**Product**
Standard-size, water-resistant position servo for steering radio-controlled cars, rated 6 kg cm.

**Who needs it and why**
- Car-kit makers and hobby drivers who run on wet tracks and want a servo that drops into the usual tray.
- We will build 200,000 a year in our own plants and keep the tools for years. No unit may need fitting by hand.
- This is a cheap product. Cost decides between solutions that both work.

**Performance**
- Stall torque: 0.59 N m on 4.8 V and 0.69 N m on 6 V.
- Speed: 375 degrees per second on 6 V, without load.
- Holds 3 kg on a 20 mm arm for a few minutes. Running load is about a third of stall.
- Travel: 60 degrees each way for pulses of 1 to 2 ms, and up to 90 degrees with wider pulses.
- Lost motion at the output: 1.5 degrees at most.

**Must fit**
- Tray opening 41 x 20.5 mm, with four fixing points on 49.5 x 10 mm for rubber grommets in 4.6 mm holes.
- Steering arms with a 25-tooth spline, 5.9 mm over the tips, held by a 2.6 mm thread-forming screw.
- Three-way receiver plug at 2.54 mm pitch, on a lead of at least 120 mm.
- Receiver supply of 4.8 to 6 V, 2 A at most.

**Room and mass**
- At most 60 mm long over the mounting, 30 mm deep below the tray and 17 mm high above it.
- Below the tray, 10 mm is free beyond one end of the opening for the lead.
- At most 55 g with lead.

**Environment and rules**
- Rain, splashes and mud, in air up to 40 °C. No immersion rating is needed.
- RoHS.

**Service**
- A driver can replace stripped drive parts with a screwdriver.

---

Heights are from the servo's underside. x runs from the middle of the case toward the motor.

**1. The load is what the servo can give**
The rating is 3 × 9.81 × 0.02 = 0.59 N m. A jammed wheel draws the most the motor can deliver, which decision 2 puts at 0.82 N m. On a 20 mm arm that is 41 N. Teeth, shafts and stops are sized for it.

**2. A narrow window for the ratio**
- A brushed can motor, 17 mm across and 17 long, gives 18,000 rpm and 4.6 mN m at 1.5 A on 6 V. A coreless or brushless motor would respond faster but costs more.
- Reversed at full speed, it could draw nearly 12 V / 4 ohm = 3 A, above the receiver's 2 A. The board therefore limits it to 1.25 A, or 3.83 mN m.
- I estimate the greased gears at 73 to 86% efficient. Torque needs at least 0.69 / (0.00383 × 0.73) = 247 : 1. Speed allows at most 18,000 / 62.5 = 288 : 1. I take 250 : 1.
- Output is then 0.70 to 0.82 N m.

**3. Four spur stages on two pins**
- The 20 mm width limits the output wheel to 17.6 mm over its teeth. Three stages would need 6.3 : 1 each, so about 57 teeth on that wheel at module 0.3. Four stages allow 28 teeth at module 0.6, with half the root stress.
- The stages are 9:50, 10:42, 9:31 and 9:28, at modules 0.3, 0.35, 0.45 and 0.6. Faces grow from 1.0 to 5.2 mm with the load. Our finest hob is module 0.3, which sets the first stage.
- Gears 1 and 3 share a pin at x = 1.1 and gear 2 turns at x = 10.2. The motor stands at x = 9.95, almost under gear 2. Gear 2 is therefore a hat over a hood that carries its pin above the motor pinion.

**4. Plastic teeth, close to their limit**
- The last mesh carries about 100 N (0.82 / 0.0084 = 98 N, plus losses). Cut metal gears would survive harder blows but cost too much here.
- I estimate 73 MPa at the output wheel's roots, which unfilled acetal would not bear. All four gears are glass-filled. PBT-GF30 and PA6-GF30 alternate, so like never meshes with like.
- The motor pinion is brass, because only 0.33 mm remains between its bore and tooth roots.

**5. Pins held at both ends**
The tooth force on gear 3 is 102 / cos 22.5° = 110 N, 5.7 mm above the pin's lower support. Held only there, a 1.5 mm pin would see 110 × 5.7 / 0.331 = 1,890 MPa. The top case holds the other end, 10.3 mm away, which brings this to about 850 MPa. Hardened dowel pins bear that.

**6. The sensor must not carry the shaft**
- A potentiometer stands under the output and its flatted shaft enters the gear. A magnetic encoder would cost more.
- Using the potentiometer as the lower bearing would save a bush, but would put tooth and horn loads on the sensor. Instead, two bronze bushes of 6 mm bore sit 8.75 mm apart. The upper is in the top case. The lower is in the wheel and runs on a hollow journal of the middle case.
- The horn's 41 N puts 41 × 15.25 / 8.75 = 71 N on the upper bush.
- A lug meets stops at 95 degrees each way, inside the potentiometer's 220 degrees. At a mean radius of 6.25 mm, the stop takes 0.82 / 0.00625 = 131 N.

**7. Three case pieces around one deck**
- A tub with a lid would bury either board or gears. A middle case with a 1 mm deck opens both ways: motor, potentiometer and board go in from below, gears from above.
- The top case carries the ears, so the upper bush's load passes straight to the tray.
- Four 2 x 28 screws from below clamp all three pieces. Welding would save them but prevent gear replacement.

**8. The seals run inside the screw line**
- Each seam has a silicone ring, 0.8 mm high in a 0.6 mm groove: 25% squeeze. It runs as an octagon inside the screws. Outside them, every screw hole would open into the dry room.
- A 6 x 1 O-ring above the upper bush is also squeezed 25%.
- The grommet grips each 1.55 mm wire in its own 1.35 mm hole.

**9. Heat in the current limiter**
- A stall on 6 V leaves about 0.4 V across the limiting transistor: 0.5 W.
- A thermistor sits beside a motor tag. The controller is to fall back to 0.77 A after 2 s of stall, to 0.5 A from 60 °C and to nothing from 80 °C. A first step to 0.65 A would run cooler, but leaves 0.50 N m before friction helps, short of the rated 0.59 N m.

**Making, at 200,000 a year**
- Case pieces: moulded PA6-GF30 with 1 mm main walls and 0.55° main draft.
- Gears: moulded, each filled through three even gates. Pin and bush bores need ground core pins that hold 0.01 mm.
- Pinion: turned, then hobbed on its bore. Bushes: turned phosphor bronze.
- Seam rings and grommet: moulded rubber. Label: die-cut PET.
- Board: 0.8 mm FR4 with lead-free solder.
- Bought: motor, potentiometer, dowel pins, O-ring, screws, lead with plug.

**Assembly**
1. Press both pins into the middle case.
2. Screw in the potentiometer.
3. Press the pinion on the motor; glue the motor in, located by its boss and a peg.
4. Thread the lead through the grommet and solder it to the board. Fit the board; solder tags and legs from the open side.
5. Fit gear 1, gear 2, the output gear with its bush, then gear 3. Grease them.
6. Lay in the upper seam ring. Lower the top case with its O-ring and bush; a polished cone in the horn's pilot hole leads the ring over the spline.
7. Close the cover on its ring, drive the four screws and stick on the label.

For service, the same four screws free the top case and the gears lift off. Each spare gear set brings a moulded acetal cone, 4 to 5.8 mm across, whose 2 mm stem stands in the horn's pilot hole while the case is closed.

**Check against the brief**
- Stall torque: to be tested, since it rests on the estimated efficiency. By calculation it is at least 0.70 N m on 6 V. On 4.8 V about 1.06 A flows, giving 0.59 N m at 73%, with no reserve. At 40 °C the winding passes less, for 0.55 N m: unless the gears beat 73%, the ratio must rise, and the current limit fall in step to spare the teeth on 6 V.
- Speed: to be tested. 18,000 / 250 = 72 rpm, or 432 degrees per second, less the drag of gears and shaft ring, still to be measured.
- Holding 3 kg: likely missed, and to be tested. 0.65 A would give 0.50 N m before friction helps, and 0.58 to 0.68 N m with it. The low end is short of 0.59 N m, so the fallback is 0.77 A, which needs no help from friction: 0.50 × 0.77 / 0.65 = 0.59 N m. That heats the motor up to 40% more than 0.65 A would: 0.77² × 4 = 2.4 W takes its 18 g, about 8 J/K, from 40 to 60 °C in little over a minute, before losses. It needs a better heat path, or a higher first thermal step if motor and case bear it.
- Travel: missed until the controller's software is written and tested. It must turn pulses of 1 to 2 ms into 60 degrees each way, and wider ones into up to 90. The mechanism allows it, with stops at 95 degrees.
- Running load: to be tested warm; it takes 1.25 / 3 = 0.42 A, below the 0.5 A allowed from 60 °C.
- Lost motion: to be tested; estimated at 1.0 degree.
- Tray: met, 40.1 x 20.1 mm in the 41 x 20.5 opening, 4.6 mm holes on 49.5 x 10. The boot reaches 3.7 mm past the case end, within its room, so the servo is tipped in lead first.
- Horn, plug and lead: met; 25 teeth over 5.9 mm, 2.2 mm pilot hole, 2.54 mm pitch, lead 150 mm of at least 120.
- Supply: the current is met, 1.25 A at the motor plus a few milliamps. A stall on a freshly charged five-cell pack is missed, since its 7 V would overheat the limiter.
- Room: met, 54.2 of 60 mm long, 26.2 of 30 below the tray and 15.3 of 17 above.
- Mass: met, estimated 46 g against 55, of which bought parts are 26 g.
- Water, and air at 40 °C: to be tested.
- RoHS: not shown until suppliers declare the bought parts. The brass pinion, with about 3% lead, relies on the copper-alloy exemption, whose expiry must be checked.
- Gear replacement: to be tested. A screwdriver opens the case, but on closing it the O-ring must pass the spline, and a driver has no polished cone to lead it. Every spare gear set therefore includes one, moulded.
- Volume: the processes suit it. Assembly without hand fitting: to be tested, since it depends on the moulded fits. Tool life: not shown; glass wears the core pins, which must be replaceable. Cost: not costed.

**Trade-offs and open points**
- With its bush pressed in, the output wheel's notches reach an estimated 122 MPa of the 130 that PBT-GF30 bears. A hard blow on the horn can strip a tooth. Heat and repeated stalls lower the 130, so the teeth must be recalculated for both, and get a stronger plastic if they fall short.
- The fits need gear-grade moulding. At an ordinary scatter of 0.1 mm, some gears would bind.
- A freshly charged five-cell pack gives about 7 V. The limiter then takes about 1.8 W in a stall and would overheat. Before release the board must gain a cut-off that needs no software and acts before limiter or motor overheats, proven in a stall on 7 V at 40 °C. Its circuit, its place and its trip point have still to be worked out: it must pass 1.25 A for 2 s and 0.77 A for a few minutes.
- The response to pulses, the thermal fallback and braking before reversal depend on controller software still to be written.
- The model does not yet include the moulded cone for spare gear sets, the cut-off or the controller software. Its notes still name 0.65 A, not 0.77 A, as first fallback.

design.py (build123d, millimetres) builds the pieces and their assembly, and ends with product, the parts list, where each made piece names the folder of its shop programs. Its other words: bodies: what moves as one, the first standing still; joins: how the copies of a body hold; joints: a tree, each at 0 in the pose drawn; stops: copies that meet at the end of a range; couples: gears, screws, belts and cables; cables: drawn only; order: each copy with the way it comes from, and how far; show: about six seconds of the product at work; yearly: how many are made in a year; spec: the ratings, loads, sizes and flows of such a product; drives: what moves each axis; tools: tool points with their payload. Part 1 of 2:

FILE: design.py
"""Standard-size water-resistant servo, 6 kg cm: motor, four spur stages, potentiometer and board in a three-piece case."""
import math

from build123d import *


# Case. Its three pieces have their origin in the middle of the servo's underside.
CASE_L, CASE_W, CASE_H = 40, 20, 37.5
CORNER_R, EDGE_R = 1, 0.2
LOW_SEAM_Z, SEAM_Z = 3.2, 24
DRAFT = 0.55  # degrees
SLOPE = math.tan(math.radians(DRAFT))
WALL = 1
CORNER_CUT = 6  # rooms, lips and seals pass inside the screws as an octagon
OCTAGON_R = 2.4
LEAD_IN, PIN_LEAD_IN = 0.3, 0.15
EASE = 0.1  # taper of short cored walls, and room beside what doesn't locate
INSIDE_R = 0.4  # inside corners of the mouldings
SEAT_PLAY = 0.05  # a side, round the motor and the potentiometer

# Seams: a lip locates each piece in the next, and a ring lies in a groove at its foot
RING_W, RING_H, GROOVE_INSET, GROOVE_DEPTH = 0.55, 0.8, 0.4, 0.6  # an oval cord, squeezed 25%, that fills 82% of its groove
LIP_INSET, LIP_T, LIP_H = 1.1, 0.8, 0.7
RING_DROP = GROOVE_DEPTH - RING_H / 2

# Case screws. They lie outside the rings, and are seated with 0.06 N m over their forming torque: 150 N, or 24 MPa under the head.
SCREW_X, SCREW_Y = 17.9, 7.9
SCREW_D, SCREW_L, SCREW_THREAD_L, SCREW_PITCH = 2, 28, 10, 0.65
SCREW_HEAD_D, SCREW_HEAD_H = 3.6, 1.2
SCREW_HOLE_D, PILOT_D, PILOT_DEPTH = 2.2, 1.6, 8
CHANNEL_WALL, CHANNEL_FLOOR, CHANNEL_R = 0.85, 1.2, 0.6
SCREW_PLACES = [(i * SCREW_X, j * SCREW_Y) for i in (-1, 1) for j in (-1, 1)]

# Top case, outside
SHOULDER_Z, LEDGE_Z, TOP_Z = 33, 36, 36.5
REAR_BEVEL = LEDGE_Z - SHOULDER_Z
OUTPUT_DECK_X0, OUTPUT_DECK_X1, OUTPUT_DECK_W, OUTPUT_DECK_LEAN = -18.4, 1, 18.6, 0.8
LABEL_DECK_X0, LABEL_DECK_X1, LABEL_DECK_W, LABEL_DECK_FOOT = 2.1, 15.8, 18.2, 18.3
DECK_FLARE = 0.15
BULGE_R, NOTCH_R = 2, 3
BOSS_FOOT_D, BOSS_TOP_D = 12.8, 11
RECESS_X, RECESS_L, RECESS_W, RECESS_DEPTH = 9.3, 11.4, 16.8, 0.35
LABEL_T, LABEL_GAP, LABEL_R = 0.15, 0.15, 0.6
EAR_SPAN, EAR_W, EAR_Z, EAR_T, EAR_R = 54.2, 17.6, 26.2, 2.6, 1.2
MOUNT_L, MOUNT_W, MOUNT_D, MOUNT_SLOT = 49.5, 10, 4.6, 2.6  # standard servo tray: 41 x 20.5 opening, four grommets
RIB_W, RIB_H, RIB_KNEE, RIB_TIP = 2, 1, 22.2, 25.2
BAND_X, BAND_PROUD = 18.9, 0.05  # the parting line steps up to the ears here

# Bottom cover
COVER_FLOOR = 1.2
STEP_EDGE_R = 0.3
COVER_EDGE_R, STEP_Z, STEP_SIZE, STEP_R, STEP_LEAN = 0.8, 1.6, 4.9, 2.8, 0.7

# Gear train, 250 : 1. A tooth form is (pressure angle, addendum, dedendum), the last two in modules; a toothing is (module, teeth, profile shift, form).
# At the current limit the meshes carry 3, 12, 41 and 102 N. With one tooth bearing it all and the plays taken up, the roots of the last three see
# 56, 62 and 73 MPa (92, 105 and 116 in the notch); damp PA6-GF30 bears 110 and PBT-GF30 130, so the most loaded wheel is PBT.
FINE, STOUT = (20, 0.95, 1.25), (22.5, 0.95, 1.15)
PINION, WHEEL_1 = (0.3, 9, 0.35, FINE), (0.3, 50, -0.35, FINE)
PINION_1, WHEEL_2 = (0.35, 10, 0.25, STOUT), (0.35, 42, -0.25, STOUT)
PINION_2, WHEEL_3 = (0.45, 9, 0.25, STOUT), (0.45, 31, -0.02, STOUT)
PINION_3, WHEEL_OUT = (0.6, 9, 0.3, STOUT), (0.6, 28, -0.3, STOUT)
BACKLASH = 0.025  # of the three slow meshes; with the play of pins and bushes the output has about 1 degree of lost motion
MOTOR_BACKLASH = 0.06  # of the first mesh, which takes up the play of the motor's seat; the extra comes off the wheel's teeth
OUTPUT_X = -10
MIDDLE_X = OUTPUT_X + 11.1
END_X = MIDDLE_X + 9.1
MOTOR_X = MIDDLE_X + 8.85
FACE_1, FACE_2, FACE_3, FACE_OUT = 1, 1.2, 2.9, 5.2
END_FLOAT, GREASE_FILM = 0.1, 0.02  # at each end of an axle, and where gear 3 rests on gear 1
GEAR_GAP = 0.4  # between wheels, of which float and rocking take 0.35 at most
RUN_GAP = 0.25  # between a wheel and the case
DECK_Z, DECK_T, PAD_H = 22.2, 1, 0.2
DECK_UNDER_Z = DECK_Z - DECK_T
GEAR_1_Z = DECK_Z + PAD_H + END_FLOAT
GEAR_2_Z = GEAR_1_Z + FACE_1 + GEAR_GAP
GEAR_3_Z = OUTPUT_Z = GEAR_2_Z + FACE_2 + GEAR_GAP
WHEEL_3_Z = OUTPUT_Z + FACE_OUT + GEAR_GAP
TRAIN_TOP_Z = WHEEL_3_Z + FACE_3 + RUN_GAP
PIN_D, MIDDLE_PIN_L, END_PIN_L = 1.5, 14, 10  # each is pressed to the floor of its hole in the middle case, and dowels the top case without play
PIN_PRESS, PIN_PLAY = 0.015, 0.03  # on the diameter, in the middle case and in the gears; ground core pins hold these holes to 0.01
END_PIN_PRESS = 0.005  # light, since its post is thin where it is cut back for gear 1; the m6 pin adds its own oversize
PIN_BOSS_D, MIDDLE_PIN_Z, END_PIN_Z = 3.6, DECK_UNDER_Z, 25.4
HOOD_D, HOOD_FOOT_D, HOOD_Z, POST_Z = 6.1, 8.4, 25.4, 28
PINION_ROOM_D, PINION_ROOM_Z, PINION_ROOM_TAPER = 4.3, 24.4, 0.12
HAT_BORE, HAT_T, HAT_WEB = 6.7, 1.1, 1.2
DISH_3, DISH_OUT = 1.4, 2  # depth to which the two thick wheels are cored
RIM_T = 1.3  # under the teeth
GATE_RING_D, GATE_RING_T = 5.3, 1.1  # on gear 3, round the top case's boss
PINION_L, PINION_CHAMFER = 1.6, 0.1
PINION_Z = GEAR_1_Z - RUN_GAP

# Output
SPLINE_TEETH, SPLINE_D, SPLINE_ROOT_D, SPLINE_L, SPLINE_TOP_Z = 25, 5.9, 5.4, 3.7, 41.5  # 25T servo horn spline
SPLINE_CHAMFER, SPLINE_TIP_R = 0.12, 0.14  # round tips spare the shaft ring
HORN_PILOT_D, HORN_DISH_D, HORN_DISH_DEPTH = 2.2, 4.4, 0.3  # for the horn's 2.6 thread-forming screw
HORN_PILOT_DEPTH, HORN_R = 8, 20
SHAFT_HOLE_D = 6.2
SHAFT_BORE, SHAFT_PLAY = 6, 0.03  # two like bushes, in the top case and in the wheel; they bear before the potentiometer's shaft does
HUB_D = 7
JOURNAL_L, GUSSET_T = 2, 1.3
JOURNAL_PLAY = 0.06  # as moulded; the deck's nylon journal swells in its bush with damp and warmth
BUSH_D, BUSH_L, BUSH_PRESS, BUSH_CHAMFER = 9, 1.5, 0.08, 0.15  # each is captive between a shoulder and the piece below it
WHEEL_BUSH_PRESS = 0.03  # light, since this seat's hoop stress reaches the tooth roots; its core pin is ground to suit the first shots
BUSH_Z = TRAIN_TOP_Z
# The shaft swings at 0.02 m/s, so its ring has a piston seal's squeeze, 25%, which covers the scatter of two moulded faces; it is soft (50 Shore A) and not stretched.
SHAFT_RING_BORE, SHAFT_RING_CORD, SHAFT_GLAND_D, SHAFT_GLAND_H = 6, 1, 7.47, 1.3  # 84% full
TRAVEL = 95  # each way, to the stops
LUG_W, LUG_R, LUG_H = 2.6, 7.5, 2.4
STOP_T, STOP_R, BRACE_R, BRACE_L = 2, 5, 7, 1.8
CEILING_Z = 35

# Motor. Its face lies on the deck, which centres it by its boss and clocks it, one way round only, by a peg.
MOTOR_D, MOTOR_L, MOTOR_Z, MOTOR_SHAFT_D = 17, 17, DECK_UNDER_Z, 1.5
MOTOR_BOSS_D, MOTOR_BOSS_H, MOTOR_TAIL_D, MOTOR_TAIL_H = 6, 0.9, 5, 1.3
MOTOR_KEY_D, MOTOR_KEY_DEPTH, MOTOR_KEY_Y = 1.6, 1, 6  # the hole in its face
TAG_PITCH, TAG_W, TAG_T, TAG_L = 11.6, 1.5, 0.3, 1.8
MOTOR_EDGE_R, MOTOR_CAP_L = 0.5, 1.5
KNURL_RIDGES, KNURL_D, KNURL_ROOT_D, KNURL_CREST = 4, 1.56, 1.46, 0.02  # only the ridges touch the pinion's drilled bore, and cut in with 65 MPa on a ring that bears 110
CRADLE_Z, CRADLE_T, CRADLE_ANGLE, INNER_RIB_T = 13, 1.15, 52, 0.9

# Potentiometer. Its three legs reach down through the board.
POT_W, POT_H, POT_COLLAR_D, POT_COLLAR_H, POT_FRAME_H = 11, 5.5, 4.2, 1.2, 2.5
POT_SHAFT_D, POT_FLATS, POT_FLAT_L = 3, 1.8, 2.8
CRUSH_D, CRUSH_PITCH, CRUSH = 0.4, 1.6, 0.02  # the gear's slot is clear of the shaft, and four crush ribs bear on its flats
POT_EAR, POT_EAR_T, POT_SCREW_L = (7.6, 3.5), 0.8, 5
POT_LEG_PITCH, POT_LEG_Y, POT_LEG_W, POT_LEG_L = 2.5, -4.5, 0.8, 13.3
POT_CORNER_R, POT_EDGE_R = 1, 0.5  # its face's rounded edge clears the blends of its pocket
UNIT_PLAY = 0.03  # a side, inside motor and potentiometer
POT_Z = DECK_UNDER_Z - POT_H
POT_SCREW_AT = (OUTPUT_X + POT_EAR[0], POT_EAR[1])

# Board. The motor's tail is its pilot and two pegs clock it. Its parts face the cover, so its own y runs against the case's.
BOARD_T, BOARD_Z, BOARD_INSET = 0.8, 4, 2.2
LEDGE_PITCH, LEDGE_Y, LEDGE_T = 12, 6.3, 1.3
PEG_D, PEG_Y = 0.9, 7.35
LEAD_PAD_X, LEAD_HOLE_D, SENSOR_HOLE_D, TAG_HOLE_D = -4.7, 1, 1.2, 2
LEAD_PITCH = 2.1  # the ribbon is parted for its last 25 mm, so that the grommet closes round each wire
TAIL_HOLE_D, NOTCH_W = MOTOR_TAIL_D + 2 * EASE, PEG_D + 2 * EASE
PEG_PLACES = [(-LEDGE_PITCH, j * PEG_Y) for j in (-1, 1)]
LEAD_PADS = [(LEAD_PAD_X, k * LEAD_PITCH) for k in (-1, 0, 1)]
SENSOR_PADS = [(OUTPUT_X + k * POT_LEG_PITCH, POT_LEG_Y) for k in (-1, 0, 1)]
MOTOR_PADS = [(MOTOR_X, k * TAG_PITCH / 2) for k in (-1, 1)]

# Lead, grommet and plug
WIRE_D, LEAD_Z, LEAD_SAG, LEAD_TWIST = 1.55, 4.5, 0.5, 32
OUTLET_Z, OUTLET_W, OUTLET_H, OUTLET_TAPER = 5.4, 7.6, 4.2, 4
GROMMET_SQUEEZE, WIRE_GRIP = 0.25, 0.1  # the notch pinches the neck and the neck the wires, which takes a pull on the lead
FLANGE_T, INNER_FLANGE_T, FLANGE_RIM = 0.9, 1.6, 0.7
BOOT_W, BOOT_H, BOOT_L, BOOT_TAPER = 7.4, 3.6, 3, 2
NECK_X0 = -CASE_L / 2 + (SEAM_Z - OUTLET_Z) * SLOPE
GROMMET_X0, GROMMET_X1 = NECK_X0 - FLANGE_T - BOOT_L, -CASE_L / 2 + WALL + INNER_FLANGE_T
LEAD_ARCH_R, LEAD_JOIN_X = 5, -30
LEAD_TURN_X, LEAD_TURN_R, PLUG_X = -68, 23, -42  # 150 long
PLUG_L, PLUG_W, PLUG_T, PLUG_PITCH = 14, 7.9, 2.7, 2.54  # three-way receiver socket, 2.54 pitch
PLUG_KEY, PLUG_MOUTH, PLUG_WIRE_DEPTH, PLUG_LATCH = 0.6, 0.9, 2, (3, 1.4, 0.8)

ON_FLOOR = (Align.CENTER, Align.CENTER, Align.MIN)


def level(z):
    return Plane.XY.offset(z)


def upright(x=0, y=0):
    return Axis((x, y, 0), (0, 0, 1))


def polar(r, angle):
    return r * math.cos(angle), r * math.sin(angle)


def tip_r(toothing):
    module, teeth, shift, (_, addendum, _) = toothing
    return module * (teeth / 2 + addendum + shift)


def root_r(toothing):
    module, teeth, shift, (_, _, dedendum) = toothing
    return module * (teeth / 2 - dedendum + shift)


def half_section(points, x=0, y=0):
    """Points (radius, z), or (radius, z, fillet), to be revolved about the upright at x, y."""
    with BuildSketch(Plane((x, y, 0), x_dir=(1, 0, 0), z_dir=(0, -1, 0))) as section:
        Polygon(*[point[:2] for point in points], align=None)
        for r, z, radius in (point for point in points if len(point) == 3):
            fillet(section.vertices().sort_by_distance((r, z))[0], radius)
    return section.sketch


def dish(inner, outer, face_z, floor_z):
    """Half section of the ring that is cored out of a wheel's face."""
    return half_section([(outer, face_z), (outer - 2 * EASE, floor_z, INSIDE_R), (inner + 2 * EASE, floor_z, INSIDE_R), (inner, face_z)])


def blind_hole(d, mouth_z, floor_z, x=0, y=0, lead_in=PIN_LEAD_IN, slope=0):
    """Half section of a hole with a chamfered mouth."""
    way, r = math.copysign(1, floor_z - mouth_z), d / 2
    wide = r + slope * abs(floor_z - mouth_z)
    return half_section([(0, mouth_z), (wide + lead_in, mouth_z), (wide, mouth_z + way * lead_in), (r, floor_z), (0, floor_z)], x, y)


def pin_bore(z0, z1):
    """Half section of a gear's bore, chamfered at both ends."""
    r = (PIN_D + PIN_PLAY) / 2
    return half_section([(0, z0), (r + PIN_LEAD_IN, z0), (r, z0 + PIN_LEAD_IN), (r, z1 - PIN_LEAD_IN), (r + PIN_LEAD_IN, z1), (0, z1)])


def octagon(inset, z):
    """The case's outline with its corners cut off, drawn in by inset."""
    x, y, cut = CASE_L / 2 - inset, CASE_W / 2 - inset, CORNER_CUT - inset * (2 - math.sqrt(2))
    with BuildSketch(level(z)) as outline:
        Polygon((x, y - cut), (x - cut, y), (cut - x, y), (-x, y - cut), (-x, cut - y), (cut - x, -y), (x - cut, -y), (x, cut - y), align=None)
        fillet(outline.vertices(), OCTAGON_R - inset)
    return outline.sketch


def deck_outline(x0, x1, width, z, front_r):
    with BuildSketch(level(z)) as outline:
        with Locations(((x0 + x1) / 2, 0)):
            Rectangle(x1 - x0, width)
        fillet(outline.vertices().group_by(Axis.X)[0], CORNER_R)
        fillet(outline.vertices().group_by(Axis.X)[-1], front_r)
    return outline.sketch


def gear_outline(toothing, z, turn=0, thinning=BACKLASH / 2):
    """Involute teeth with rounded roots; one tooth points along +x, unless they are turned by a share of their pitch."""
    module, teeth, shift, (pressure_angle, _, _) = toothing
    alpha, pitch = math.radians(pressure_angle), 2 * math.pi / teeth
    base, root, tip = module * teeth / 2 * math.cos(alpha), root_r(toothing), tip_r(toothing)
    at_base = (math.pi / 2 + 2 * shift * math.tan(alpha) - thinning / module) / teeth + math.tan(alpha) - alpha
    foot = max(base, root + 0.25 * module)
    rolls = [math.sqrt((r / base) ** 2 - 1) for r in (foot, tip)]
    rolls = [rolls[0] + (rolls[1] - rolls[0]) * math.sqrt(k / 4) for k in range(5)]
    flank = [(base * math.hypot(1, t), at_base - t + math.atan(t)) for t in rolls]
    with BuildSketch(level(z)) as outline:
        with BuildLine():
            for middle in ((k + turn) * pitch for k in range(teeth)):
                rising = [polar(r, middle - half) for r, half in flank]
                falling = [polar(r, middle + half) for r, half in reversed(flank)]
                Spline(*rising)
                ThreePointArc(rising[-1], polar(tip, middle), falling[0])
                Spline(*falling)
                ThreePointArc(falling[-1], polar(root, middle + pitch / 2), polar(foot, middle + pitch - flank[0][1]))
        make_face()
    return outline.sketch


def pinion_room():
    """Half section of the seat of the motor's boss and the room in the hood; it opens as a window toward gear 1."""
    seat, r, step = (MOTOR_BOSS_D + SEAT_PLAY) / 2, PINION_ROOM_D / 2, DECK_Z + PAD_H
    return half_section([(0, MOTOR_Z), (seat + LEAD_IN, MOTOR_Z), (seat, MOTOR_Z + LEAD_IN), (seat, step), (r, step), (r - PINION_ROOM_TAPER, PINION_ROOM_Z), (0, PINION_ROOM_Z)], MOTOR_X)


def peg(d, root_z, length, x, y):
    """Half section of a peg that points down, with its lead-in."""
    r, tip_z = d / 2, root_z - length
    return half_section([(0, root_z), (r, root_z), (r, tip_z + LEAD_IN), (r - PIN_LEAD_IN, tip_z), (0, tip_z)], x, y)


def flatted_shaft(d, flats, z):
    with BuildSketch(level(z)) as outline:
        Circle(d / 2)
        Rectangle(2 * d, flats, mode=Mode.INTERSECT)
    return outline.sketch


def spline_outline(z):
    """Straight teeth with round tips; one points along +x."""
    step, tooth = 2 * math.pi / SPLINE_TEETH, ((SPLINE_ROOT_D, -0.4), (SPLINE_D, -0.1), (SPLINE_D, 0.1), (SPLINE_ROOT_D, 0.4))
    with BuildSketch(level(z)) as outline:
        Polygon(*[polar(d / 2, (k + share) * step) for k in range(SPLINE_TEETH) for d, share in tooth], align=None)
        fillet([v for v in outline.vertices() if math.hypot(v.X, v.Y) > SPLINE_D / 2 - EASE], SPLINE_TIP_R)
    return outline.sketch


def outlet_outline(x, grow, z0=LOW_SEAM_Z):
    """The grommet's notch, grown at its sides and top. It widens toward the seam, which leads the neck in."""
    top, lean = LOW_SEAM_Z + OUTLET_H + grow, math.tan(math.radians(OUTLET_TAPER))
    low, high = (OUTLET_W / 2 + grow - (z - LOW_SEAM_Z) * lean for z in (z0, top))
    with BuildSketch(Plane.YZ.offset(x)) as outline:
        Polygon((-low, z0), (low, z0), (high, top), (-high, top), align=None)
        fillet(outline.vertices().group_by(Axis.Y)[-1], INSIDE_R + grow)
    return outline.sketch


def lead_passage(x):
    """A hole of its own for each wire."""
    with BuildSketch(Plane.YZ.offset(x)) as outline:
        with Locations([(y, OUTLET_Z) for _, y in LEAD_PADS]):
            Circle(WIRE_D / 2 - WIRE_GRIP)
    return outline.sketch


def board_outline():
    """With a notch for each peg."""
    with BuildSketch() as outline:
        add(octagon(BOARD_INSET, 0))
        for x, y in PEG_PLACES:
            SlotCenterPoint((x, y + math.copysign(NOTCH_W, y)), (x, y), NOTCH_W, mode=Mode.SUBTRACT)
    return outline.sketch


def make_top_case():
    end, side = CASE_L / 2, CASE_W / 2
    with BuildPart() as top:
        # walls, with the bevel at the lead's end and the shoulder that falls toward the motor's
        with BuildSketch(level(SEAM_Z)):
            RectangleRounded(CASE_L, CASE_W, CORNER_R)
        extrude(amount=LEDGE_Z - SEAM_Z, taper=DRAFT)
        with BuildSketch(Plane.XZ):
            Polygon((-end, SEAM_Z), (end, SEAM_Z), (end, SHOULDER_Z), (LABEL_DECK_X0, LEDGE_Z), (REAR_BEVEL - end, LEDGE_Z), (-end, SHOULDER_Z), align=None)
        extrude(amount=CASE_W, both=True, mode=Mode.INTERSECT)
        fillet([e for e in top.edges() if e.bounding_box().min.Z > SHOULDER_Z - 1 and (abs(e.center().Y) > side - 1 or abs(e.center().X) > end - 1)], EDGE_R)
        # output deck with its notch
        with BuildPart() as deck:
            loft([deck_outline(OUTPUT_DECK_X0 - OUTPUT_DECK_LEAN, OUTPUT_DECK_X1 + DECK_FLARE, OUTPUT_DECK_W + 2 * DECK_FLARE, SHOULDER_Z + 0.5, CORNER_R),
                  deck_outline(OUTPUT_DECK_X0, OUTPUT_DECK_X1, OUTPUT_DECK_W, TOP_Z, CORNER_R)], ruled=True)
            with Locations((LABEL_DECK_X0, 0, SHOULDER_Z)):
                Cylinder(NOTCH_R, CASE_H - SHOULDER_Z, align=ON_FLOOR, mode=Mode.SUBTRACT)
            fillet(deck.faces().sort_by(Axis.Z)[-1].edges(), EDGE_R)
        # label deck with its bulge and recess
        with BuildPart() as deck:
            loft([deck_outline(LABEL_DECK_X0 - DECK_FLARE, LABEL_DECK_FOOT, LABEL_DECK_W + 2 * DECK_FLARE, SHOULDER_Z, 2 * EDGE_R),
                  deck_outline(LABEL_DECK_X0, LABEL_DECK_X1, LABEL_DECK_W, TOP_Z, 2 * EDGE_R)], ruled=True)
            with Locations((LABEL_DECK_X0, 0, SHOULDER_Z)):
                Cylinder(BULGE_R, TOP_Z - SHOULDER_Z, align=ON_FLOOR)
            fillet(deck.faces().sort_by(Axis.Z)[-1].edges(), EDGE_R)
        with BuildSketch(level(TOP_Z)):
            with Locations((RECESS_X, 0)):
                RectangleRounded(RECESS_L, RECESS_W, EDGE_R)
        extrude(amount=-RECESS_DEPTH, mode=Mode.SUBTRACT)
        # conical boss
        with Locations((OUTPUT_X, 0, TOP_Z)):
            Cone(BOSS_FOOT_D / 2, BOSS_TOP_D / 2, CASE_H - TOP_Z, align=ON_FLOOR)
        fillet(top.faces().sort_by(Axis.Z)[-1].edges(), 2 * EDGE_R)
        # ears with open holes and blended roots, their rounded ribs, and the band beneath them
        with BuildPart() as ears:
            with BuildSketch(level(EAR_Z)) as plan:
                RectangleRounded(EAR_SPAN, EAR_W, EAR_R)
                with GridLocations(MOUNT_L, MOUNT_W, 2, 2):
                    Circle(MOUNT_D / 2, mode=Mode.SUBTRACT)
                with GridLocations(EAR_SPAN, MOUNT_W, 2, 2):
                    Rectangle(EAR_SPAN - MOUNT_L, MOUNT_SLOT, mode=Mode.SUBTRACT)
                fillet([v for v in plan.vertices() if abs(abs(abs(v.Y) - MOUNT_W / 2) - MOUNT_SLOT / 2) < 1e-3], EDGE_R)
            extrude(amount=EAR_T)
            draft(ears.faces().sort_by(Axis.Z)[1:-1], level(EAR_Z), DRAFT)
            chamfer(ears.faces().sort_by(Axis.Z)[-1].edges(), EDGE_R / 2)
        foot = EAR_Z + EAR_T
        fillet(top.edges().filter_by(Axis.Y).filter_by_position(Axis.Z, foot - EASE / 2, foot + EASE / 2).filter_by_position(Axis.X, -end, end), EDGE_R)
        with BuildPart() as ribs:
            with BuildSketch(Plane.XZ):
                toe = RIB_TIP + (RIB_TIP - RIB_KNEE) / 2
                Polygon((-toe, foot - RIB_H / 2), (toe, foot - RIB_H / 2), (RIB_KNEE, foot + RIB_H), (-RIB_KNEE, foot + RIB_H), align=None)
            extrude(amount=RIB_W / 2, both=True)
            fillet(ribs.edges().filter_by_position(Axis.Z, foot, foot + 2 * RIB_H), EDGE_R)
        with BuildSketch(level(SEAM_Z)):
            RectangleRounded(CASE_L + 2 * BAND_PROUD, CASE_W + 2 * BAND_PROUD, CORNER_R + BAND_PROUD)
            Rectangle(2 * BAND_X, 2 * CASE_W, mode=Mode.SUBTRACT)
        extrude(amount=EAR_Z - SEAM_Z)
        # gear room: its ceiling follows the shoulder, and rises under the label
        with BuildPart(mode=Mode.SUBTRACT) as room:
            with BuildSketch(Plane.XZ):
                bevel_x = REAR_BEVEL - end + WALL * (math.sqrt(2) - 1)
                Polygon((-end, SEAM_Z), (end, SEAM_Z), (end, SHOULDER_Z - WALL), (LABEL_DECK_X0, CEILING_Z), (bevel_x, CEILING_Z), (-end, CEILING_Z - bevel_x - end), align=None)
            extrude(amount=CASE_W, both=True)
            extrude(octagon(WALL, SEAM_Z), CASE_H - SEAM_Z, taper=DRAFT, mode=Mode.INTERSECT)
            walls = room.faces().filter_by(lambda face: abs(face.normal_at().Z) < 0.5)
            fillet([e for e in walls.edges() if e.bounding_box().min.Z > EAR_Z], INSIDE_R)
            with BuildPart() as vault:
                loft([deck_outline(OUTPUT_X, LABEL_DECK_FOOT - WALL / 2, LABEL_DECK_W - 2 * WALL + DECK_FLARE, SHOULDER_Z - WALL, CORNER_R),
                      deck_outline(OUTPUT_X, LABEL_DECK_X1 - WALL / 3, LABEL_DECK_W - 2 * WALL, CEILING_Z, CORNER_R)], ruled=True)
                fillet(vault.faces().sort_by(Axis.Z)[-1].edges(), INSIDE_R)
                extrude(octagon(WALL, SEAM_Z), CASE_H - SEAM_Z, taper=DRAFT, mode=Mode.INTERSECT)
        # the walls beside the output wheel are eased
        with BuildSketch(level(SEAM_Z)):
            with Locations((OUTPUT_X, 0)):
                Circle(tip_r(WHEEL_OUT) + LEAD_IN)
        extrude(amount=WHEEL_3_Z - SEAM_Z, taper=DRAFT, mode=Mode.SUBTRACT)
        # two stops for the output's lug, each with a brace behind it
        with BuildSketch(level(CEILING_Z + EASE)):
            for way in (-1, 1):
                with Locations(Location((OUTPUT_X, 0), way * (180 - TRAVEL))):
                    with Locations(((STOP_R + side - WALL / 2) / 2, -way * (LUG_W + STOP_T) / 2)):
                        Rectangle(side - WALL / 2 - STOP_R, STOP_T)
                    with Locations((BRACE_R, -way * (LUG_W + STOP_T + BRACE_L) / 2)):
                        Rectangle(STOP_T, STOP_T + BRACE_L)
        extrude(amount=WHEEL_3_Z - CEILING_Z, taper=DRAFT)
        # seat of the bush, gland of the shaft ring, and the shaft's hole
        with Locations((OUTPUT_X, 0, BUSH_Z)):
            Cylinder(BUSH_D / 2 + WALL, CEILING_Z - BUSH_Z, align=ON_FLOOR)
        seat, gland, shoulder = (BUSH_D - BUSH_PRESS) / 2, SHAFT_GLAND_D / 2, BUSH_Z + BUSH_L
        revolve(half_section([(0, BUSH_Z), (seat + LEAD_IN, BUSH_Z), (seat, BUSH_Z + LEAD_IN), (seat, shoulder), (gland + PIN_LEAD_IN, shoulder), (gland, shoulder + PIN_LEAD_IN), (gland, shoulder + SHAFT_GLAND_H),
                              (SHAFT_HOLE_D / 2, shoulder + SHAFT_GLAND_H), (SHAFT_HOLE_D / 2, CASE_H), (0, CASE_H)], OUTPUT_X), upright(OUTPUT_X), mode=Mode.SUBTRACT)
        # sockets of the two gear pins
        for x, thrust_z, pin_top in ((MIDDLE_X, WHEEL_3_Z + FACE_3 - DISH_3, MIDDLE_PIN_Z + MIDDLE_PIN_L), (END_X, TRAIN_TOP_Z, END_PIN_Z + END_PIN_L)):
            mouth = thrust_z + END_FLOAT
            with Locations((x, 0, mouth)):
                Cylinder(PIN_BOSS_D / 2, CEILING_Z - mouth, align=ON_FLOOR)
            revolve(blind_hole(PIN_D, mouth, pin_top + 2 * END_FLOAT, x), upright(x), mode=Mode.SUBTRACT)
        # pilot holes of the case screws
        for x, y in SCREW_PLACES:
            revolve(blind_hole(PILOT_D, SEAM_Z, SEAM_Z + PILOT_DEPTH, x, y, LEAD_IN, SLOPE), upright(x, y), mode=Mode.SUBTRACT)
    return top.part


def make_middle_case():
    end, side = CASE_L / 2, CASE_W / 2
    with BuildPart() as middle:
        with BuildSketch(level(SEAM_Z)):
            RectangleRounded(CASE_L, CASE_W, CORNER_R)
        extrude(amount=LOW_SEAM_Z - SEAM_Z, taper=DRAFT)
        # ring groove, lip and deck
        extrude(octagon(GROOVE_INSET, SEAM_Z), -GROOVE_DEPTH, mode=Mode.SUBTRACT)
        extrude(octagon(LIP_INSET, SEAM_Z - GROOVE_DEPTH), GROOVE_DEPTH + LIP_H)
        chamfer(middle.faces().sort_by(Axis.Z)[-1].edges(), LEAD_IN)
        with BuildPart(mode=Mode.SUBTRACT) as tray:
            extrude(octagon(LIP_INSET + LIP_T, DECK_Z), SEAM_Z + LIP_H - DECK_Z)
            fillet(tray.faces().sort_by(Axis.Z)[0].edges(), INSIDE_R)
        # room for motor, potentiometer and board
        seat = MOTOR_D / 2 + SEAT_PLAY
        with BuildPart(mode=Mode.SUBTRACT) as room:
            extrude(octagon(WALL, LOW_SEAM_Z), DECK_UNDER_Z - LOW_SEAM_Z, taper=DRAFT)
            # ledges for the board
            with BuildSketch(level(DECK_UNDER_Z)):
                with Locations([(x, j * (LEDGE_Y + side - WALL / 2) / 2) for x in (-LEDGE_PITCH, 0) for j in (-1, 1)]):
                    Rectangle(LEDGE_T, side - WALL / 2 - LEDGE_Y)
            extrude(amount=BOARD_Z - DECK_UNDER_Z, taper=DRAFT, mode=Mode.SUBTRACT)
            # two ribs that key the potentiometer, and the boss of its screw
            with BuildSketch(level(DECK_UNDER_Z)):
                with Locations([(OUTPUT_X + i * (POT_W / 2 + SEAT_PLAY + INNER_RIB_T / 2), 0) for i in (-1, 1)]):
                    Rectangle(INNER_RIB_T, CASE_W)
            extrude(amount=-POT_FRAME_H, mode=Mode.SUBTRACT)
            with Locations((*POT_SCREW_AT, POT_Z + POT_EAR_T)):
                Cone(SCREW_D - EASE, SCREW_D, POT_H - POT_EAR_T, align=ON_FLOOR, mode=Mode.SUBTRACT)
            # the motor's cradle, which also floors the middle pin's hole
            with BuildSketch(level(DECK_UNDER_Z)):
                with Locations((MOTOR_X, 0)):
                    Circle(seat + CRADLE_T)
                    Circle(seat, mode=Mode.SUBTRACT)
                    Polygon((0, 0), *[polar(2 * seat, math.radians(180 + k * CRADLE_ANGLE)) for k in (-1, 0, 1)], align=None, mode=Mode.INTERSECT)
            extrude(amount=CRADLE_Z - DECK_UNDER_Z, taper=DRAFT, mode=Mode.SUBTRACT)
            # all of them are blended into deck and walls
            fillet([e for e in room.edges() if e.bounding_box().max.Z > DECK_UNDER_Z - EASE], INSIDE_R)
        # three-cornered screw channels, each with a round guide at its foot
        for x, y in SCREW_PLACES:
            i, j, leg = math.copysign(1, x), math.copysign(1, y), CORNER_CUT - 2 * CHANNEL_WALL
            a, b = end - CHANNEL_WALL, side - CHANNEL_WALL
            with BuildSketch(level(SEAM_Z)) as channel:
                Polygon((i * a, j * b), (i * (a - leg), j * b), (i * a, j * (b - leg)), align=None)
                fillet(channel.vertices(), CHANNEL_R)
            extrude(amount=SEAM_Z - LOW_SEAM_Z - CHANNEL_FLOOR, dir=(0, 0, -1), taper=DRAFT, mode=Mode.SUBTRACT)
            revolve(blind_hole(SCREW_D + EASE, LOW_SEAM_Z, LOW_SEAM_Z + CHANNEL_FLOOR, x, y), upright(x, y), mode=Mode.SUBTRACT)
        # notch for the grommet
        extrude(outlet_outline(-end, 0), 2 * WALL, mode=Mode.SUBTRACT)
        # pegs for the board, on two of the ledges
        for x, y in PEG_PLACES:
            revolve(peg(PEG_D, BOARD_Z, BOARD_T, x, y), upright(x, y))
        # three low ribs on the walls that hold the motor in its cradle, and its peg
        with BuildSketch(level(DECK_UNDER_Z)):
            with Locations((MOTOR_X, 0)):
                with PolarLocations(seat + WALL / 2, 3, -90, 270):
                    Rectangle(WALL, CRADLE_T)
        extrude(amount=CRADLE_Z - DECK_UNDER_Z, taper=DRAFT)
        revolve(peg(MOTOR_KEY_D - EASE, MOTOR_Z, MOTOR_KEY_DEPTH - 2 * EASE, MOTOR_X, MOTOR_KEY_Y), upright(MOTOR_X, MOTOR_KEY_Y))
        # hood over the pinion, which carries the end pin and is cut back for gear 1
        with BuildPart():
            post, hood, foot, foot_z, swept = PIN_BOSS_D / 2, HOOD_D / 2, HOOD_FOOT_D / 2, GEAR_2_Z - GEAR_GAP, tip_r(WHEEL_1) + 2 * EASE
            revolve(half_section([(0, DECK_Z), (foot, DECK_Z), (foot - EASE, foot_z, INSIDE_R), (hood, foot_z, EDGE_R), (hood - EASE, HOOD_Z, INSIDE_R), (post + EASE, HOOD_Z, INSIDE_R), (post, POST_Z), (0, POST_Z)], END_X),
                    upright(END_X))
            with Locations((MIDDLE_X, 0, DECK_Z)):
                Cone(swept, swept + (POST_Z - DECK_Z) * SLOPE, POST_Z - DECK_Z, align=ON_FLOOR, mode=Mode.SUBTRACT)
        revolve(pinion_room(), upright(MOTOR_X), mode=Mode.SUBTRACT)
        with Locations((MIDDLE_X, 0, DECK_Z)):
            Cylinder(PIN_BOSS_D / 2, PAD_H, align=ON_FLOOR)
        for x, press, mouth, floor in ((MIDDLE_X, PIN_PRESS, DECK_Z + PAD_H, MIDDLE_PIN_Z), (END_X, END_PIN_PRESS, POST_Z, END_PIN_Z)):
            revolve(blind_hole(PIN_D - press, mouth, floor, x, lead_in=EASE), upright(x), mode=Mode.SUBTRACT)
        # the cradle's blend is cut away under the middle pin's hole, where it would end in a feather edge
        with BuildSketch(level(DECK_UNDER_Z)):
            with Locations((MIDDLE_X, 0)):
                Circle(PIN_D / 2 + EASE)
            with Locations((MOTOR_X, 0)):
                Circle(seat, mode=Mode.INTERSECT)
        extrude(amount=-INSIDE_R, mode=Mode.SUBTRACT)
        # journal of the output, braced to the lip by three gussets and bored for the potentiometer
        r, reach, step, crown = (SHAFT_BORE - JOURNAL_PLAY) / 2, side - LIP_INSET - LIP_T / 2, OUTPUT_Z - RUN_GAP, OUTPUT_Z + JOURNAL_L - END_FLOAT
        with BuildPart():
            with BuildSketch(level(DECK_Z)):
                with Locations((OUTPUT_X, 0)):
                    with PolarLocations(side / 2, 3, 90, 270):
                        Rectangle(side, GUSSET_T)
            extrude(amount=step - DECK_Z, taper=DRAFT)
            revolve(half_section([(0, DECK_Z), (reach, DECK_Z), (reach, SEAM_Z + LIP_H - LEAD_IN), (BUSH_D / 2, step), (0, step)], OUTPUT_X), upright(OUTPUT_X), mode=Mode.INTERSECT)
        revolve(half_section([(0, DECK_Z), (r + EASE, DECK_Z), (r, step), (r, crown - LEAD_IN), (r - LEAD_IN, crown), (0, crown)], OUTPUT_X), upright(OUTPUT_X))
        collar, bore, collar_z = (POT_COLLAR_D + SEAT_PLAY) / 2, POT_SHAFT_D / 2 + 2 * EASE, DECK_UNDER_Z + POT_COLLAR_H + EASE
        revolve(half_section([(0, DECK_UNDER_Z), (collar + LEAD_IN, DECK_UNDER_Z), (collar, DECK_UNDER_Z + LEAD_IN), (collar, collar_z), (bore + EASE, collar_z + LEAD_IN), (bore, crown), (0, crown)], OUTPUT_X),
                upright(OUTPUT_X), mode=Mode.SUBTRACT)
        # pilot hole of the potentiometer's screw
        revolve(blind_hole(PILOT_D, POT_Z + POT_EAR_T, DECK_UNDER_Z + EASE, *POT_SCREW_AT, LEAD_IN, SLOPE), upright(*POT_SCREW_AT), mode=Mode.SUBTRACT)
    return middle.part


def make_bottom_cover():  # alike at both ends, so it fits either way round
    end, side = CASE_L / 2, CASE_W / 2
    with BuildPart() as cover:
        with BuildSketch(level(LOW_SEAM_Z)):
            RectangleRounded(CASE_L, CASE_W, CORNER_R)
        extrude(amount=-LOW_SEAM_Z, taper=2 * DRAFT)
        fillet(cover.faces().sort_by(Axis.Z)[0].edges(), COVER_EDGE_R)
        # corners stepped back for the screw heads, blended at the foot and rounded at the rim
        for corner in GridLocations(CASE_L, CASE_W, 2, 2).local_locations:
            for z, lean in ((0, 0), (STEP_Z, STEP_LEAN)):
                with BuildSketch(level(z)):
                    with Locations(corner):
                        RectangleRounded(2 * (STEP_SIZE - lean), 2 * (STEP_SIZE - lean), STEP_R - lean)
            loft(ruled=True, mode=Mode.SUBTRACT)
        steps = cover.faces().filter_by(Plane.XY).group_by(Axis.Z)[1]
        fillet([e for e in steps.edges() if abs(e.center().X) < end - CORNER_R and abs(e.center().Y) < side - CORNER_R], STEP_EDGE_R)
        fillet([e for e in cover.edges() if abs(e.center().X) > end - STEP_SIZE - EASE and abs(e.center().Y) > side - STEP_SIZE - EASE and e.bounding_box().max.Z < STEP_Z + EASE], STEP_EDGE_R)
        # ring groove, lip and tray
        extrude(octagon(GROOVE_INSET, LOW_SEAM_Z), -GROOVE_DEPTH, mode=Mode.SUBTRACT)
        extrude(octagon(LIP_INSET, LOW_SEAM_Z - GROOVE_DEPTH), GROOVE_DEPTH + LIP_H)
        chamfer(cover.faces().sort_by(Axis.Z)[-1].edges(), LEAD_IN)
        with BuildPart(mode=Mode.SUBTRACT) as tray:
            extrude(octagon(LIP_INSET + LIP_T, COVER_FLOOR), LOW_SEAM_Z + LIP_H - COVER_FLOOR)
            fillet(tray.faces().sort_by(Axis.Z)[0].edges(), INSIDE_R)
        chamfer(cover.faces().sort_by(Axis.Z)[-1].inner_wires()[0].edges(), LEAD_IN)
        # posts that trap the board under the ledges without keeping the seam open
        with BuildSketch(level(COVER_FLOOR)):
            inner = side - LIP_INSET - LIP_T / 2
            with GridLocations(LEDGE_PITCH, LEDGE_Y + inner, 3, 2):
                Rectangle(INNER_RIB_T, inner - LEDGE_Y)
        extrude(amount=BOARD_Z - BOARD_T - EASE - COVER_FLOOR)
        # screw holes
        with Locations([(x, y, STEP_Z) for x, y in SCREW_PLACES]):
            Cylinder(SCREW_HOLE_D / 2, LOW_SEAM_Z - STEP_Z, align=ON_FLOOR, mode=Mode.SUBTRACT)
    return cover.part


def make_label():
    with BuildPart() as label:
        with BuildSketch():
            RectangleRounded(RECESS_L - 2 * LABEL_GAP, RECESS_W - 2 * LABEL_GAP, LABEL_R)
        extrude(amount=LABEL_T)
    return label.part


def make_output_gear():
    shaft, hub, web_z = (SHAFT_BORE - SHAFT_PLAY) / 2, HUB_D / 2, FACE_OUT - DISH_OUT
    collar_z, top = BUSH_Z - END_FLOAT - OUTPUT_Z, SPLINE_TOP_Z - OUTPUT_Z
    ramp_z = top - SPLINE_L - SPLINE_CHAMFER
    with BuildPart() as gear:
        # wheel, cored from above
        extrude(gear_outline(WHEEL_OUT, 0), FACE_OUT)
        revolve(dish(hub, root_r(WHEEL_OUT) - RIM_T, FACE_OUT, web_z), Axis.Z, mode=Mode.SUBTRACT)
        # hub with its thrust collar, and the journal that runs in bush and ring, with a ramp from the spline for the ring
        revolve(half_section([(0, FACE_OUT), (hub, FACE_OUT), (hub - EASE, collar_z), (shaft, collar_z, EASE), (shaft, ramp_z), (shaft - SPLINE_CHAMFER, top - SPLINE_L), (0, top - SPLINE_L)]), Axis.Z)
        # stop lug
        with BuildSketch(level(web_z)):
            Rectangle(LUG_R, LUG_W, align=(Align.MAX, Align.CENTER))
        extrude(amount=DISH_OUT + LUG_H, taper=DRAFT)
        # spline with its lead-in, dished end and pilot hole
        extrude(spline_outline(ramp_z), top - ramp_z)
        r = SPLINE_D / 2
        revolve(half_section([(r - SPLINE_CHAMFER, top), (r + SPLINE_CHAMFER, top), (r + SPLINE_CHAMFER, top - 4 * SPLINE_CHAMFER)]), Axis.Z, mode=Mode.SUBTRACT)
        r, floor = HORN_PILOT_D / 2, top - HORN_PILOT_DEPTH
        revolve(half_section([(0, top), (0, floor), (r - HORN_PILOT_DEPTH * SLOPE, floor, INSIDE_R), (r, top - HORN_DISH_DEPTH, EDGE_R), (HORN_DISH_D / 2, top)]), Axis.Z, mode=Mode.SUBTRACT)
        # seat of the lower bush, and thrust face for the deck's journal
        revolve(blind_hole(BUSH_D - WHEEL_BUSH_PRESS, 0, BUSH_L, lead_in=LEAD_IN), Axis.Z, mode=Mode.SUBTRACT)
        Cylinder(HUB_D / 2 - LEAD_IN, JOURNAL_L, align=ON_FLOOR, mode=Mode.SUBTRACT)
        # slot for the potentiometer's shaft, with crush ribs and a lead-in
        with BuildSketch(level(JOURNAL_L)):
            add(flatted_shaft(POT_SHAFT_D + 2 * EASE, POT_FLATS + EASE, 0))
            with GridLocations(CRUSH_PITCH, POT_FLATS - 2 * CRUSH + CRUSH_D, 2, 2):
                Circle(CRUSH_D / 2, mode=Mode.SUBTRACT)
        extrude(amount=POT_FLAT_L, mode=Mode.SUBTRACT)
        extrude(flatted_shaft(POT_SHAFT_D + EASE + 2 * LEAD_IN, POT_FLATS - EASE + 2 * LEAD_IN, JOURNAL_L), LEAD_IN, taper=45, mode=Mode.SUBTRACT)
    return gear.part


def make_gear_1():
    top = GEAR_3_Z - GREASE_FILM - GEAR_1_Z
    with BuildPart() as gear:
        extrude(gear_outline(WHEEL_1, 0, thinning=MOTOR_BACKLASH - BACKLASH / 2), FACE_1)
        extrude(gear_outline(PINION_1, FACE_1), top - FACE_1)
        revolve(pin_bore(0, top), Axis.Z, mode=Mode.SUBTRACT)
    return gear.part


def make_gear_2():  # hat-shaped, to cover the hood
    crown, seat, top = WHEEL_3_Z - GEAR_GAP - GEAR_2_Z, POST_Z + END_FLOAT - GEAR_2_Z, TRAIN_TOP_Z - GEAR_2_Z
    inside, outside, hub, roof = HAT_BORE / 2, HAT_BORE / 2 + HAT_T, PIN_BOSS_D / 2, crown - HAT_WEB
    with BuildPart() as gear:
        extrude(gear_outline(WHEEL_2, 0, turn=0.5), FACE_2)
        revolve(half_section([(0, FACE_2), (outside, FACE_2), (outside - 2 * EASE, crown, HAT_T), (0, crown)]), Axis.Z)
        revolve(half_section([(0, 0), (inside + LEAD_IN, 0), (inside, LEAD_IN), (inside - 2 * EASE, roof, INSIDE_R), (hub + EASE, roof, EDGE_R), (hub, seat), (0, seat)]), Axis.Z, mode=Mode.SUBTRACT)
        extrude(gear_outline(PINION_2, crown), top - crown)
        revolve(pin_bore(seat, top), Axis.Z, mode=Mode.SUBTRACT)
    return gear.part

def make_gear_3():  # its pinion points down
    wheel_z = WHEEL_3_Z - GEAR_3_Z
    top = wheel_z + FACE_3
    with BuildPart() as gear:
        extrude(gear_outline(PINION_3, 0), wheel_z)
        extrude(gear_outline(WHEEL_3, wheel_z), FACE_3)
        revolve(dish((GATE_RING_D + GATE_RING_T) / 2, root_r(WHEEL_3) - RIM_T, top, top - DISH_3), Axis.Z, mode=Mode.SUBTRACT)
        revolve(blind_hole(GATE_RING_D - GATE_RING_T, top, top - DISH_3, lead_in=EASE, slope=SLOPE), Axis.Z, mode=Mode.SUBTRACT)
        revolve(pin_bore(0, top - DISH_3), Axis.Z, mode=Mode.SUBTRACT)
    return gear.part


def make_pinion():
    with BuildPart() as pinion:
        extrude(gear_outline(PINION, 0), PINION_L)
        revolve(blind_hole(MOTOR_SHAFT_D, 0, PINION_L, lead_in=PINION_CHAMFER), Axis.Z, mode=Mode.SUBTRACT)
    return pinion.part


def make_bush():
    with BuildPart() as bush:
        Cylinder(BUSH_D / 2, BUSH_L, align=ON_FLOOR)
        chamfer(bush.edges().filter_by(GeomType.CIRCLE), BUSH_CHAMFER)
        revolve(blind_hole(SHAFT_BORE, 0, BUSH_L, lead_in=BUSH_CHAMFER), Axis.Z, mode=Mode.SUBTRACT)
    return bush.part


def make_seam_ring():
    with BuildPart() as ring:
        path = octagon((GROOVE_INSET + LIP_INSET) / 2, 0).wire()
        side = path.edges().sort_by(Axis.Y)[0]
        with BuildSketch(Plane(side @ 0, x_dir=(0, 0, 1), z_dir=side % 0)):
            Ellipse(RING_H / 2, RING_W / 2)
        sweep(path=path)
    return ring.part


def make_grommet():  # in the case's coordinates
    with BuildPart() as grommet:
        # inner flange: its back follows the room's corners, and it stands on the board, above the cover's lip
        extrude(outlet_outline(NECK_X0, FLANGE_RIM, BOARD_Z), GROMMET_X1 - NECK_X0)
        extrude(octagon(WALL, LOW_SEAM_Z), DECK_UNDER_Z - LOW_SEAM_Z, taper=DRAFT, mode=Mode.INTERSECT)
        # neck, a little larger than its notch; the seam ring presses on its underside
        with BuildPart():
            extrude(outlet_outline(NECK_X0, GROMMET_SQUEEZE), GROMMET_X1 - NECK_X0)
            extrude(octagon(WALL, LOW_SEAM_Z), BOARD_Z - LOW_SEAM_Z, mode=Mode.SUBTRACT)
        # outer flange and tapered boot
        extrude(outlet_outline(NECK_X0, FLANGE_RIM), -FLANGE_T)
        with BuildSketch(Plane.YZ.offset(NECK_X0 - FLANGE_T)):
            with Locations((0, OUTLET_Z)):
                RectangleRounded(BOOT_W, BOOT_H, FLANGE_T)
        extrude(amount=-BOOT_L, taper=BOOT_TAPER)
        extrude(lead_passage(GROMMET_X0), GROMMET_X1 - GROMMET_X0, mode=Mode.SUBTRACT)
    return grommet.part


def make_board():
    with BuildPart() as board:
        extrude(board_outline(), BOARD_T)
        for places, d in ((LEAD_PADS, LEAD_HOLE_D), (SENSOR_PADS, SENSOR_HOLE_D), (MOTOR_PADS, TAG_HOLE_D), ([(MOTOR_X, 0)], TAIL_HOLE_D)):
            with Locations([(x, -y) for x, y in places]):
                Cylinder(d / 2, BOARD_T, align=ON_FLOOR, mode=Mode.SUBTRACT)
    return board.part


def rotor_section(play, top):
    """Shaft and armature, or with play the room that they turn in."""
    shaft, drum = MOTOR_SHAFT_D / 2 + play, MOTOR_D / 3 + 10 * play
    front, rear, tail = play - MOTOR_CAP_L, 2 * MOTOR_CAP_L - MOTOR_L - play, -MOTOR_L - play
    return half_section([(0, tail), (shaft, tail), (shaft, rear), (drum, rear), (drum, front), (shaft, front), (shaft, top), (0, top)])


def make_motor():  # bought; its front face lies on z = 0
    with BuildPart() as motor:
        r, cap = MOTOR_D / 2, MOTOR_CAP_L - MOTOR_L
        revolve(half_section([(0, MOTOR_BOSS_H), (MOTOR_BOSS_D / 2, MOTOR_BOSS_H, EDGE_R), (MOTOR_BOSS_D / 2, 0), (r, 0, MOTOR_EDGE_R), (r, cap), (r - EASE, cap), (r - EASE, -MOTOR_L, EDGE_R),
                              (MOTOR_TAIL_D / 2, -MOTOR_L), (MOTOR_TAIL_D / 2, -MOTOR_L - MOTOR_TAIL_H, MOTOR_EDGE_R), (0, -MOTOR_L - MOTOR_TAIL_H)]), Axis.Z)
        with Locations([(0, j * TAG_PITCH / 2, -MOTOR_L - TAG_L) for j in (-1, 1)]):
            Box(TAG_W, TAG_T, TAG_L, align=ON_FLOOR)
        with Locations((0, MOTOR_KEY_Y, -MOTOR_KEY_DEPTH)):
            Cylinder(MOTOR_KEY_D / 2, MOTOR_KEY_DEPTH, align=ON_FLOOR, mode=Mode.SUBTRACT)
        revolve(rotor_section(UNIT_PLAY, MOTOR_BOSS_H), Axis.Z, mode=Mode.SUBTRACT)
    return motor.part


def make_motor_rotor():  # its knurl bites into the pinion
    with BuildPart() as rotor:
        seat, ridge = PINION_Z - MOTOR_Z, KNURL_D - KNURL_ROOT_D
        revolve(rotor_section(0, seat), Axis.Z)
        with Locations((0, 0, seat)):
            Cylinder(KNURL_ROOT_D / 2, PINION_L, align=ON_FLOOR)
        chamfer(rotor.faces().sort_by(Axis.Z)[-1].edges(), PINION_CHAMFER)
        with BuildSketch(level(seat)):
            with PolarLocations((KNURL_D + KNURL_CREST) / 2 - ridge, KNURL_RIDGES):
                RegularPolygon(ridge, 4)
            Circle(KNURL_D / 2, mode=Mode.INTERSECT)
        extrude(amount=PINION_L - LEAD_IN)
    return rotor.part


def wiper_section(play, top):
    """Shaft and wiper disc, or with play the room that they turn in."""
    shaft, disc, low, high = POT_SHAFT_D / 2 + play, POT_W / 2 - WALL + play, POT_H / 3 - play, 2 * POT_H / 3 + play
    return half_section([(0, low), (disc, low), (disc, high), (shaft, high), (shaft, top), (0, top)])


def make_potentiometer():  # bought; its back lies on z = 0
    with BuildPart() as pot:
        with BuildSketch():
            RectangleRounded(POT_W, POT_W, POT_CORNER_R)
        extrude(amount=POT_H)
        fillet(pot.faces().sort_by(Axis.Z)[-1].edges(), POT_EDGE_R)
        with BuildSketch():
            with Locations(POT_EAR):
                SlotCenterPoint((-POT_CORNER_R, 0), (0, 0), 2 * SCREW_D)
                Circle(SCREW_HOLE_D / 2, mode=Mode.SUBTRACT)
        extrude(amount=POT_EAR_T)
        with Locations((0, 0, POT_H)):
            Cylinder(POT_COLLAR_D / 2, POT_COLLAR_H, align=ON_FLOOR)
        with Locations([(x - OUTPUT_X, y, -POT_LEG_L) for x, y in SENSOR_PADS]):
            Box(POT_LEG_W, TAG_T, POT_LEG_L, align=ON_FLOOR)
        revolve(wiper_section(UNIT_PLAY, POT_H + POT_COLLAR_H), Axis.Z, mode=Mode.SUBTRACT)
    return pot.part


def make_potentiometer_shaft():
    shoulder = OUTPUT_Z + JOURNAL_L - RUN_GAP - POT_Z
    with BuildPart() as shaft:
        revolve(wiper_section(0, shoulder), Axis.Z)
        extrude(flatted_shaft(POT_SHAFT_D, POT_FLATS, shoulder), POT_FLAT_L)
        chamfer(shaft.faces().sort_by(Axis.Z)[-1].edges(), LEAD_IN)
    return shaft.part


def screw_of(length):
    """Pan head with a cross recess; the head bears on z = 0."""
    with BuildPart() as screw:
        r, rim = SCREW_HEAD_D / 2, SCREW_HEAD_H / 4
        with BuildSketch(Plane.XZ):
            with BuildLine():
                Polyline((0, SCREW_HEAD_H), (0, -length), (SCREW_D / 2 - LEAD_IN, -length), (SCREW_D / 2, 2 * LEAD_IN - length), (SCREW_D / 2, 0), (r, 0), (r, rim))
                TangentArc((0, SCREW_HEAD_H), (r, rim), tangent=(1, 0))
            make_face()
        revolve(axis=Axis.Z)
        with BuildSketch(level(SCREW_HEAD_H)):
            Rectangle(SCREW_D, SCREW_D / 4)
            Rectangle(SCREW_D / 4, SCREW_D)
        extrude(amount=-SCREW_D / 2, taper=8, mode=Mode.SUBTRACT)
    return screw.part


def make_case_screw():
    return screw_of(SCREW_L)


def make_sensor_screw():
    return screw_of(POT_SCREW_L)


def pin_of(length):
    with BuildPart() as pin:
        Cylinder(PIN_D / 2, length, align=ON_FLOOR)
        chamfer(pin.edges().filter_by(GeomType.CIRCLE), PIN_LEAD_IN)
    return pin.part


def make_middle_pin():
    return pin_of(MIDDLE_PIN_L)


def make_end_pin():
    return pin_of(END_PIN_L)


def make_shaft_ring():
    with BuildPart() as ring:
        Torus((SHAFT_RING_BORE + SHAFT_RING_CORD) / 2, SHAFT_RING_CORD / 2)
    return ring.part


def make_plug():  # bought with the lead; two bevelled edges key it
    with BuildPart() as plug:
        Box(PLUG_L, PLUG_W, PLUG_T, align=(Align.MIN, Align.CENTER, Align.MIN))
        chamfer(plug.edges().filter_by(Axis.X).group_by(Axis.Z)[-1], PLUG_KEY)
        for k in (-1, 0, 1):
            with Locations((0, k * PLUG_PITCH, PLUG_T / 2)):
                Box(2 * PLUG_WIRE_DEPTH, WIRE_D + EASE, WIRE_D + EASE, mode=Mode.SUBTRACT)
            with Locations((PLUG_L, k * PLUG_PITCH, PLUG_T / 2)):
                Box(PLUG_L, PLUG_MOUTH, PLUG_MOUTH, mode=Mode.SUBTRACT)
            with Locations((PLUG_L / 3, k * PLUG_PITCH, 0)):
                Box(*PLUG_LATCH, mode=Mode.SUBTRACT)
    return plug.part


def lead_wire(k, colour):
    """Up from its hole in the board, over an arch to the grommet, and round to the plug; the ribbon banks in its bend."""
    def in_ribbon(x, y, z, heading, twist, fall=0):
        across, lift = polar(k * WIRE_D, math.radians(twist))
        along, aside = polar(1, math.radians(heading)), polar(across, math.radians(heading - 90))
        return [x + aside[0], y + aside[1], z - lift], [*along, -fall]

    x, y = LEAD_PADS[k + 1]
    arch, floor, r = LEAD_ARCH_R, PLUG_T / 2, LEAD_TURN_R
    dip = math.acos((arch + OUTLET_Z - BOARD_Z) / (2 * arch))
    fall = LEAD_SAG / (LEAD_JOIN_X - LEAD_TURN_X)
    way = [*[([x - arch + arch * math.cos(turn), y, BOARD_Z + arch * math.sin(turn)], [-math.sin(turn), 0, math.cos(turn)]) for turn in (0, math.pi / 2, math.pi / 2 + dip)],
           ([GROMMET_X1, y, OUTLET_Z], [-1, 0, 0]),
           ([GROMMET_X0, y, OUTLET_Z], [-1, 0, 0]),
           in_ribbon(LEAD_JOIN_X, 0, LEAD_Z + LEAD_SAG / 2, 180, 0, 5 * fall),
           in_ribbon((GROMMET_X0 + LEAD_TURN_X) / 2, 0, LEAD_Z - LEAD_SAG / 3, 180, LEAD_TWIST / 3, fall),
           in_ribbon(LEAD_TURN_X, 0, LEAD_Z - LEAD_SAG, 180, LEAD_TWIST, fall),
           in_ribbon(LEAD_TURN_X - r, -r, LEAD_Z - 3 * LEAD_SAG, 270, 2 * LEAD_TWIST, fall),
           in_ribbon(LEAD_TURN_X, -2 * r, floor + LEAD_SAG, 0, LEAD_TWIST, fall),
           in_ribbon(PLUG_X - PLUG_L, -2 * r, floor, 0, 0),
           ([PLUG_X + PLUG_WIRE_DEPTH, -2 * r - k * PLUG_PITCH, floor], [1, 0, 0])]
    return {"d": WIRE_D, "finish": colour + " plastic", "through": [["case", *point] for point in way]}


if __name__ == "__main__":
    bush, seam_ring, case_screw = make_bush(), make_seam_ring(), make_case_screw()
    assembly = Compound(children=[
        Location((0, 0, 0)) * make_middle_case(),  # Middle case-1
        Location((0, 0, 0)) * make_top_case(),  # Top case-1
        Location((0, 0, 0)) * make_bottom_cover(),  # Bottom cover-1
        Location((RECESS_X, 0, TOP_Z - RECESS_DEPTH)) * make_label(),  # Label-1
        Location((OUTPUT_X, 0, OUTPUT_Z)) * make_output_gear(),  # Output gear-1
        Location((MIDDLE_X, 0, GEAR_3_Z)) * make_gear_3(),  # Gear 3-1
        Location((END_X, 0, GEAR_2_Z)) * make_gear_2(),  # Gear 2-1
        Location((MIDDLE_X, 0, GEAR_1_Z)) * make_gear_1(),  # Gear 1-1
        Location((MOTOR_X, 0, PINION_Z)) * make_pinion(),  # Pinion-1
        Location((MIDDLE_X, 0, MIDDLE_PIN_Z)) * make_middle_pin(),  # Middle pin-1
        Location((END_X, 0, END_PIN_Z)) * make_end_pin(),  # End pin-1
        Location((OUTPUT_X, 0, BUSH_Z + BUSH_L + SHAFT_GLAND_H / 2)) * make_shaft_ring(),  # Shaft ring-1
        Location((MOTOR_X, 0, MOTOR_Z)) * make_motor(),  # Motor-1
        Location((MOTOR_X, 0, MOTOR_Z)) * make_motor_rotor(),  # Motor rotor-1
        Location((OUTPUT_X, 0, POT_Z)) * make_potentiometer(),  # Potentiometer-1
        Location((OUTPUT_X, 0, POT_Z)) * make_potentiometer_shaft(),  # Potentiometer shaft-1
        Location((*POT_SCREW_AT, POT_Z), (180, 0, 0)) * make_sensor_screw(),  # Sensor screw-1
        Location((0, 0, BOARD_Z), (180, 0, 0)) * make_board(),  # Board-1
        Location((0, 0, 0)) * make_grommet(),  # Grommet-1
        Location((PLUG_X, -2 * LEAD_TURN_R, 0)) * make_plug(),  # Plug-1
        *[Location((OUTPUT_X, 0, z)) * bush for z in (BUSH_Z, OUTPUT_Z)],  # Bush
        *[Location((0, 0, z - RING_DROP)) * seam_ring for z in (SEAM_Z, LOW_SEAM_Z)],  # Seam ring
        *[Location((x, y, STEP_Z), (180, 0, 0)) * case_screw for x, y in SCREW_PLACES],  # Case screw
    ])

UP, DOWN = [0, 0, 1], [0, 0, -1]
BLACK, NATURAL = "#38383a plastic", "#eeeee4 plastic"
MOTOR_UNIT = "brushed DC motor 17 x 17 with a locating hole, knurled shaft 1.5, 6 V, 18000 rpm, stall 4.6 mN m at 1.5 A"
POT_UNIT = "servo potentiometer 11 mm, 5k linear, 220 deg, flatted shaft 3, long legs"
CORNERS = range(1, len(SCREW_PLACES) + 1)
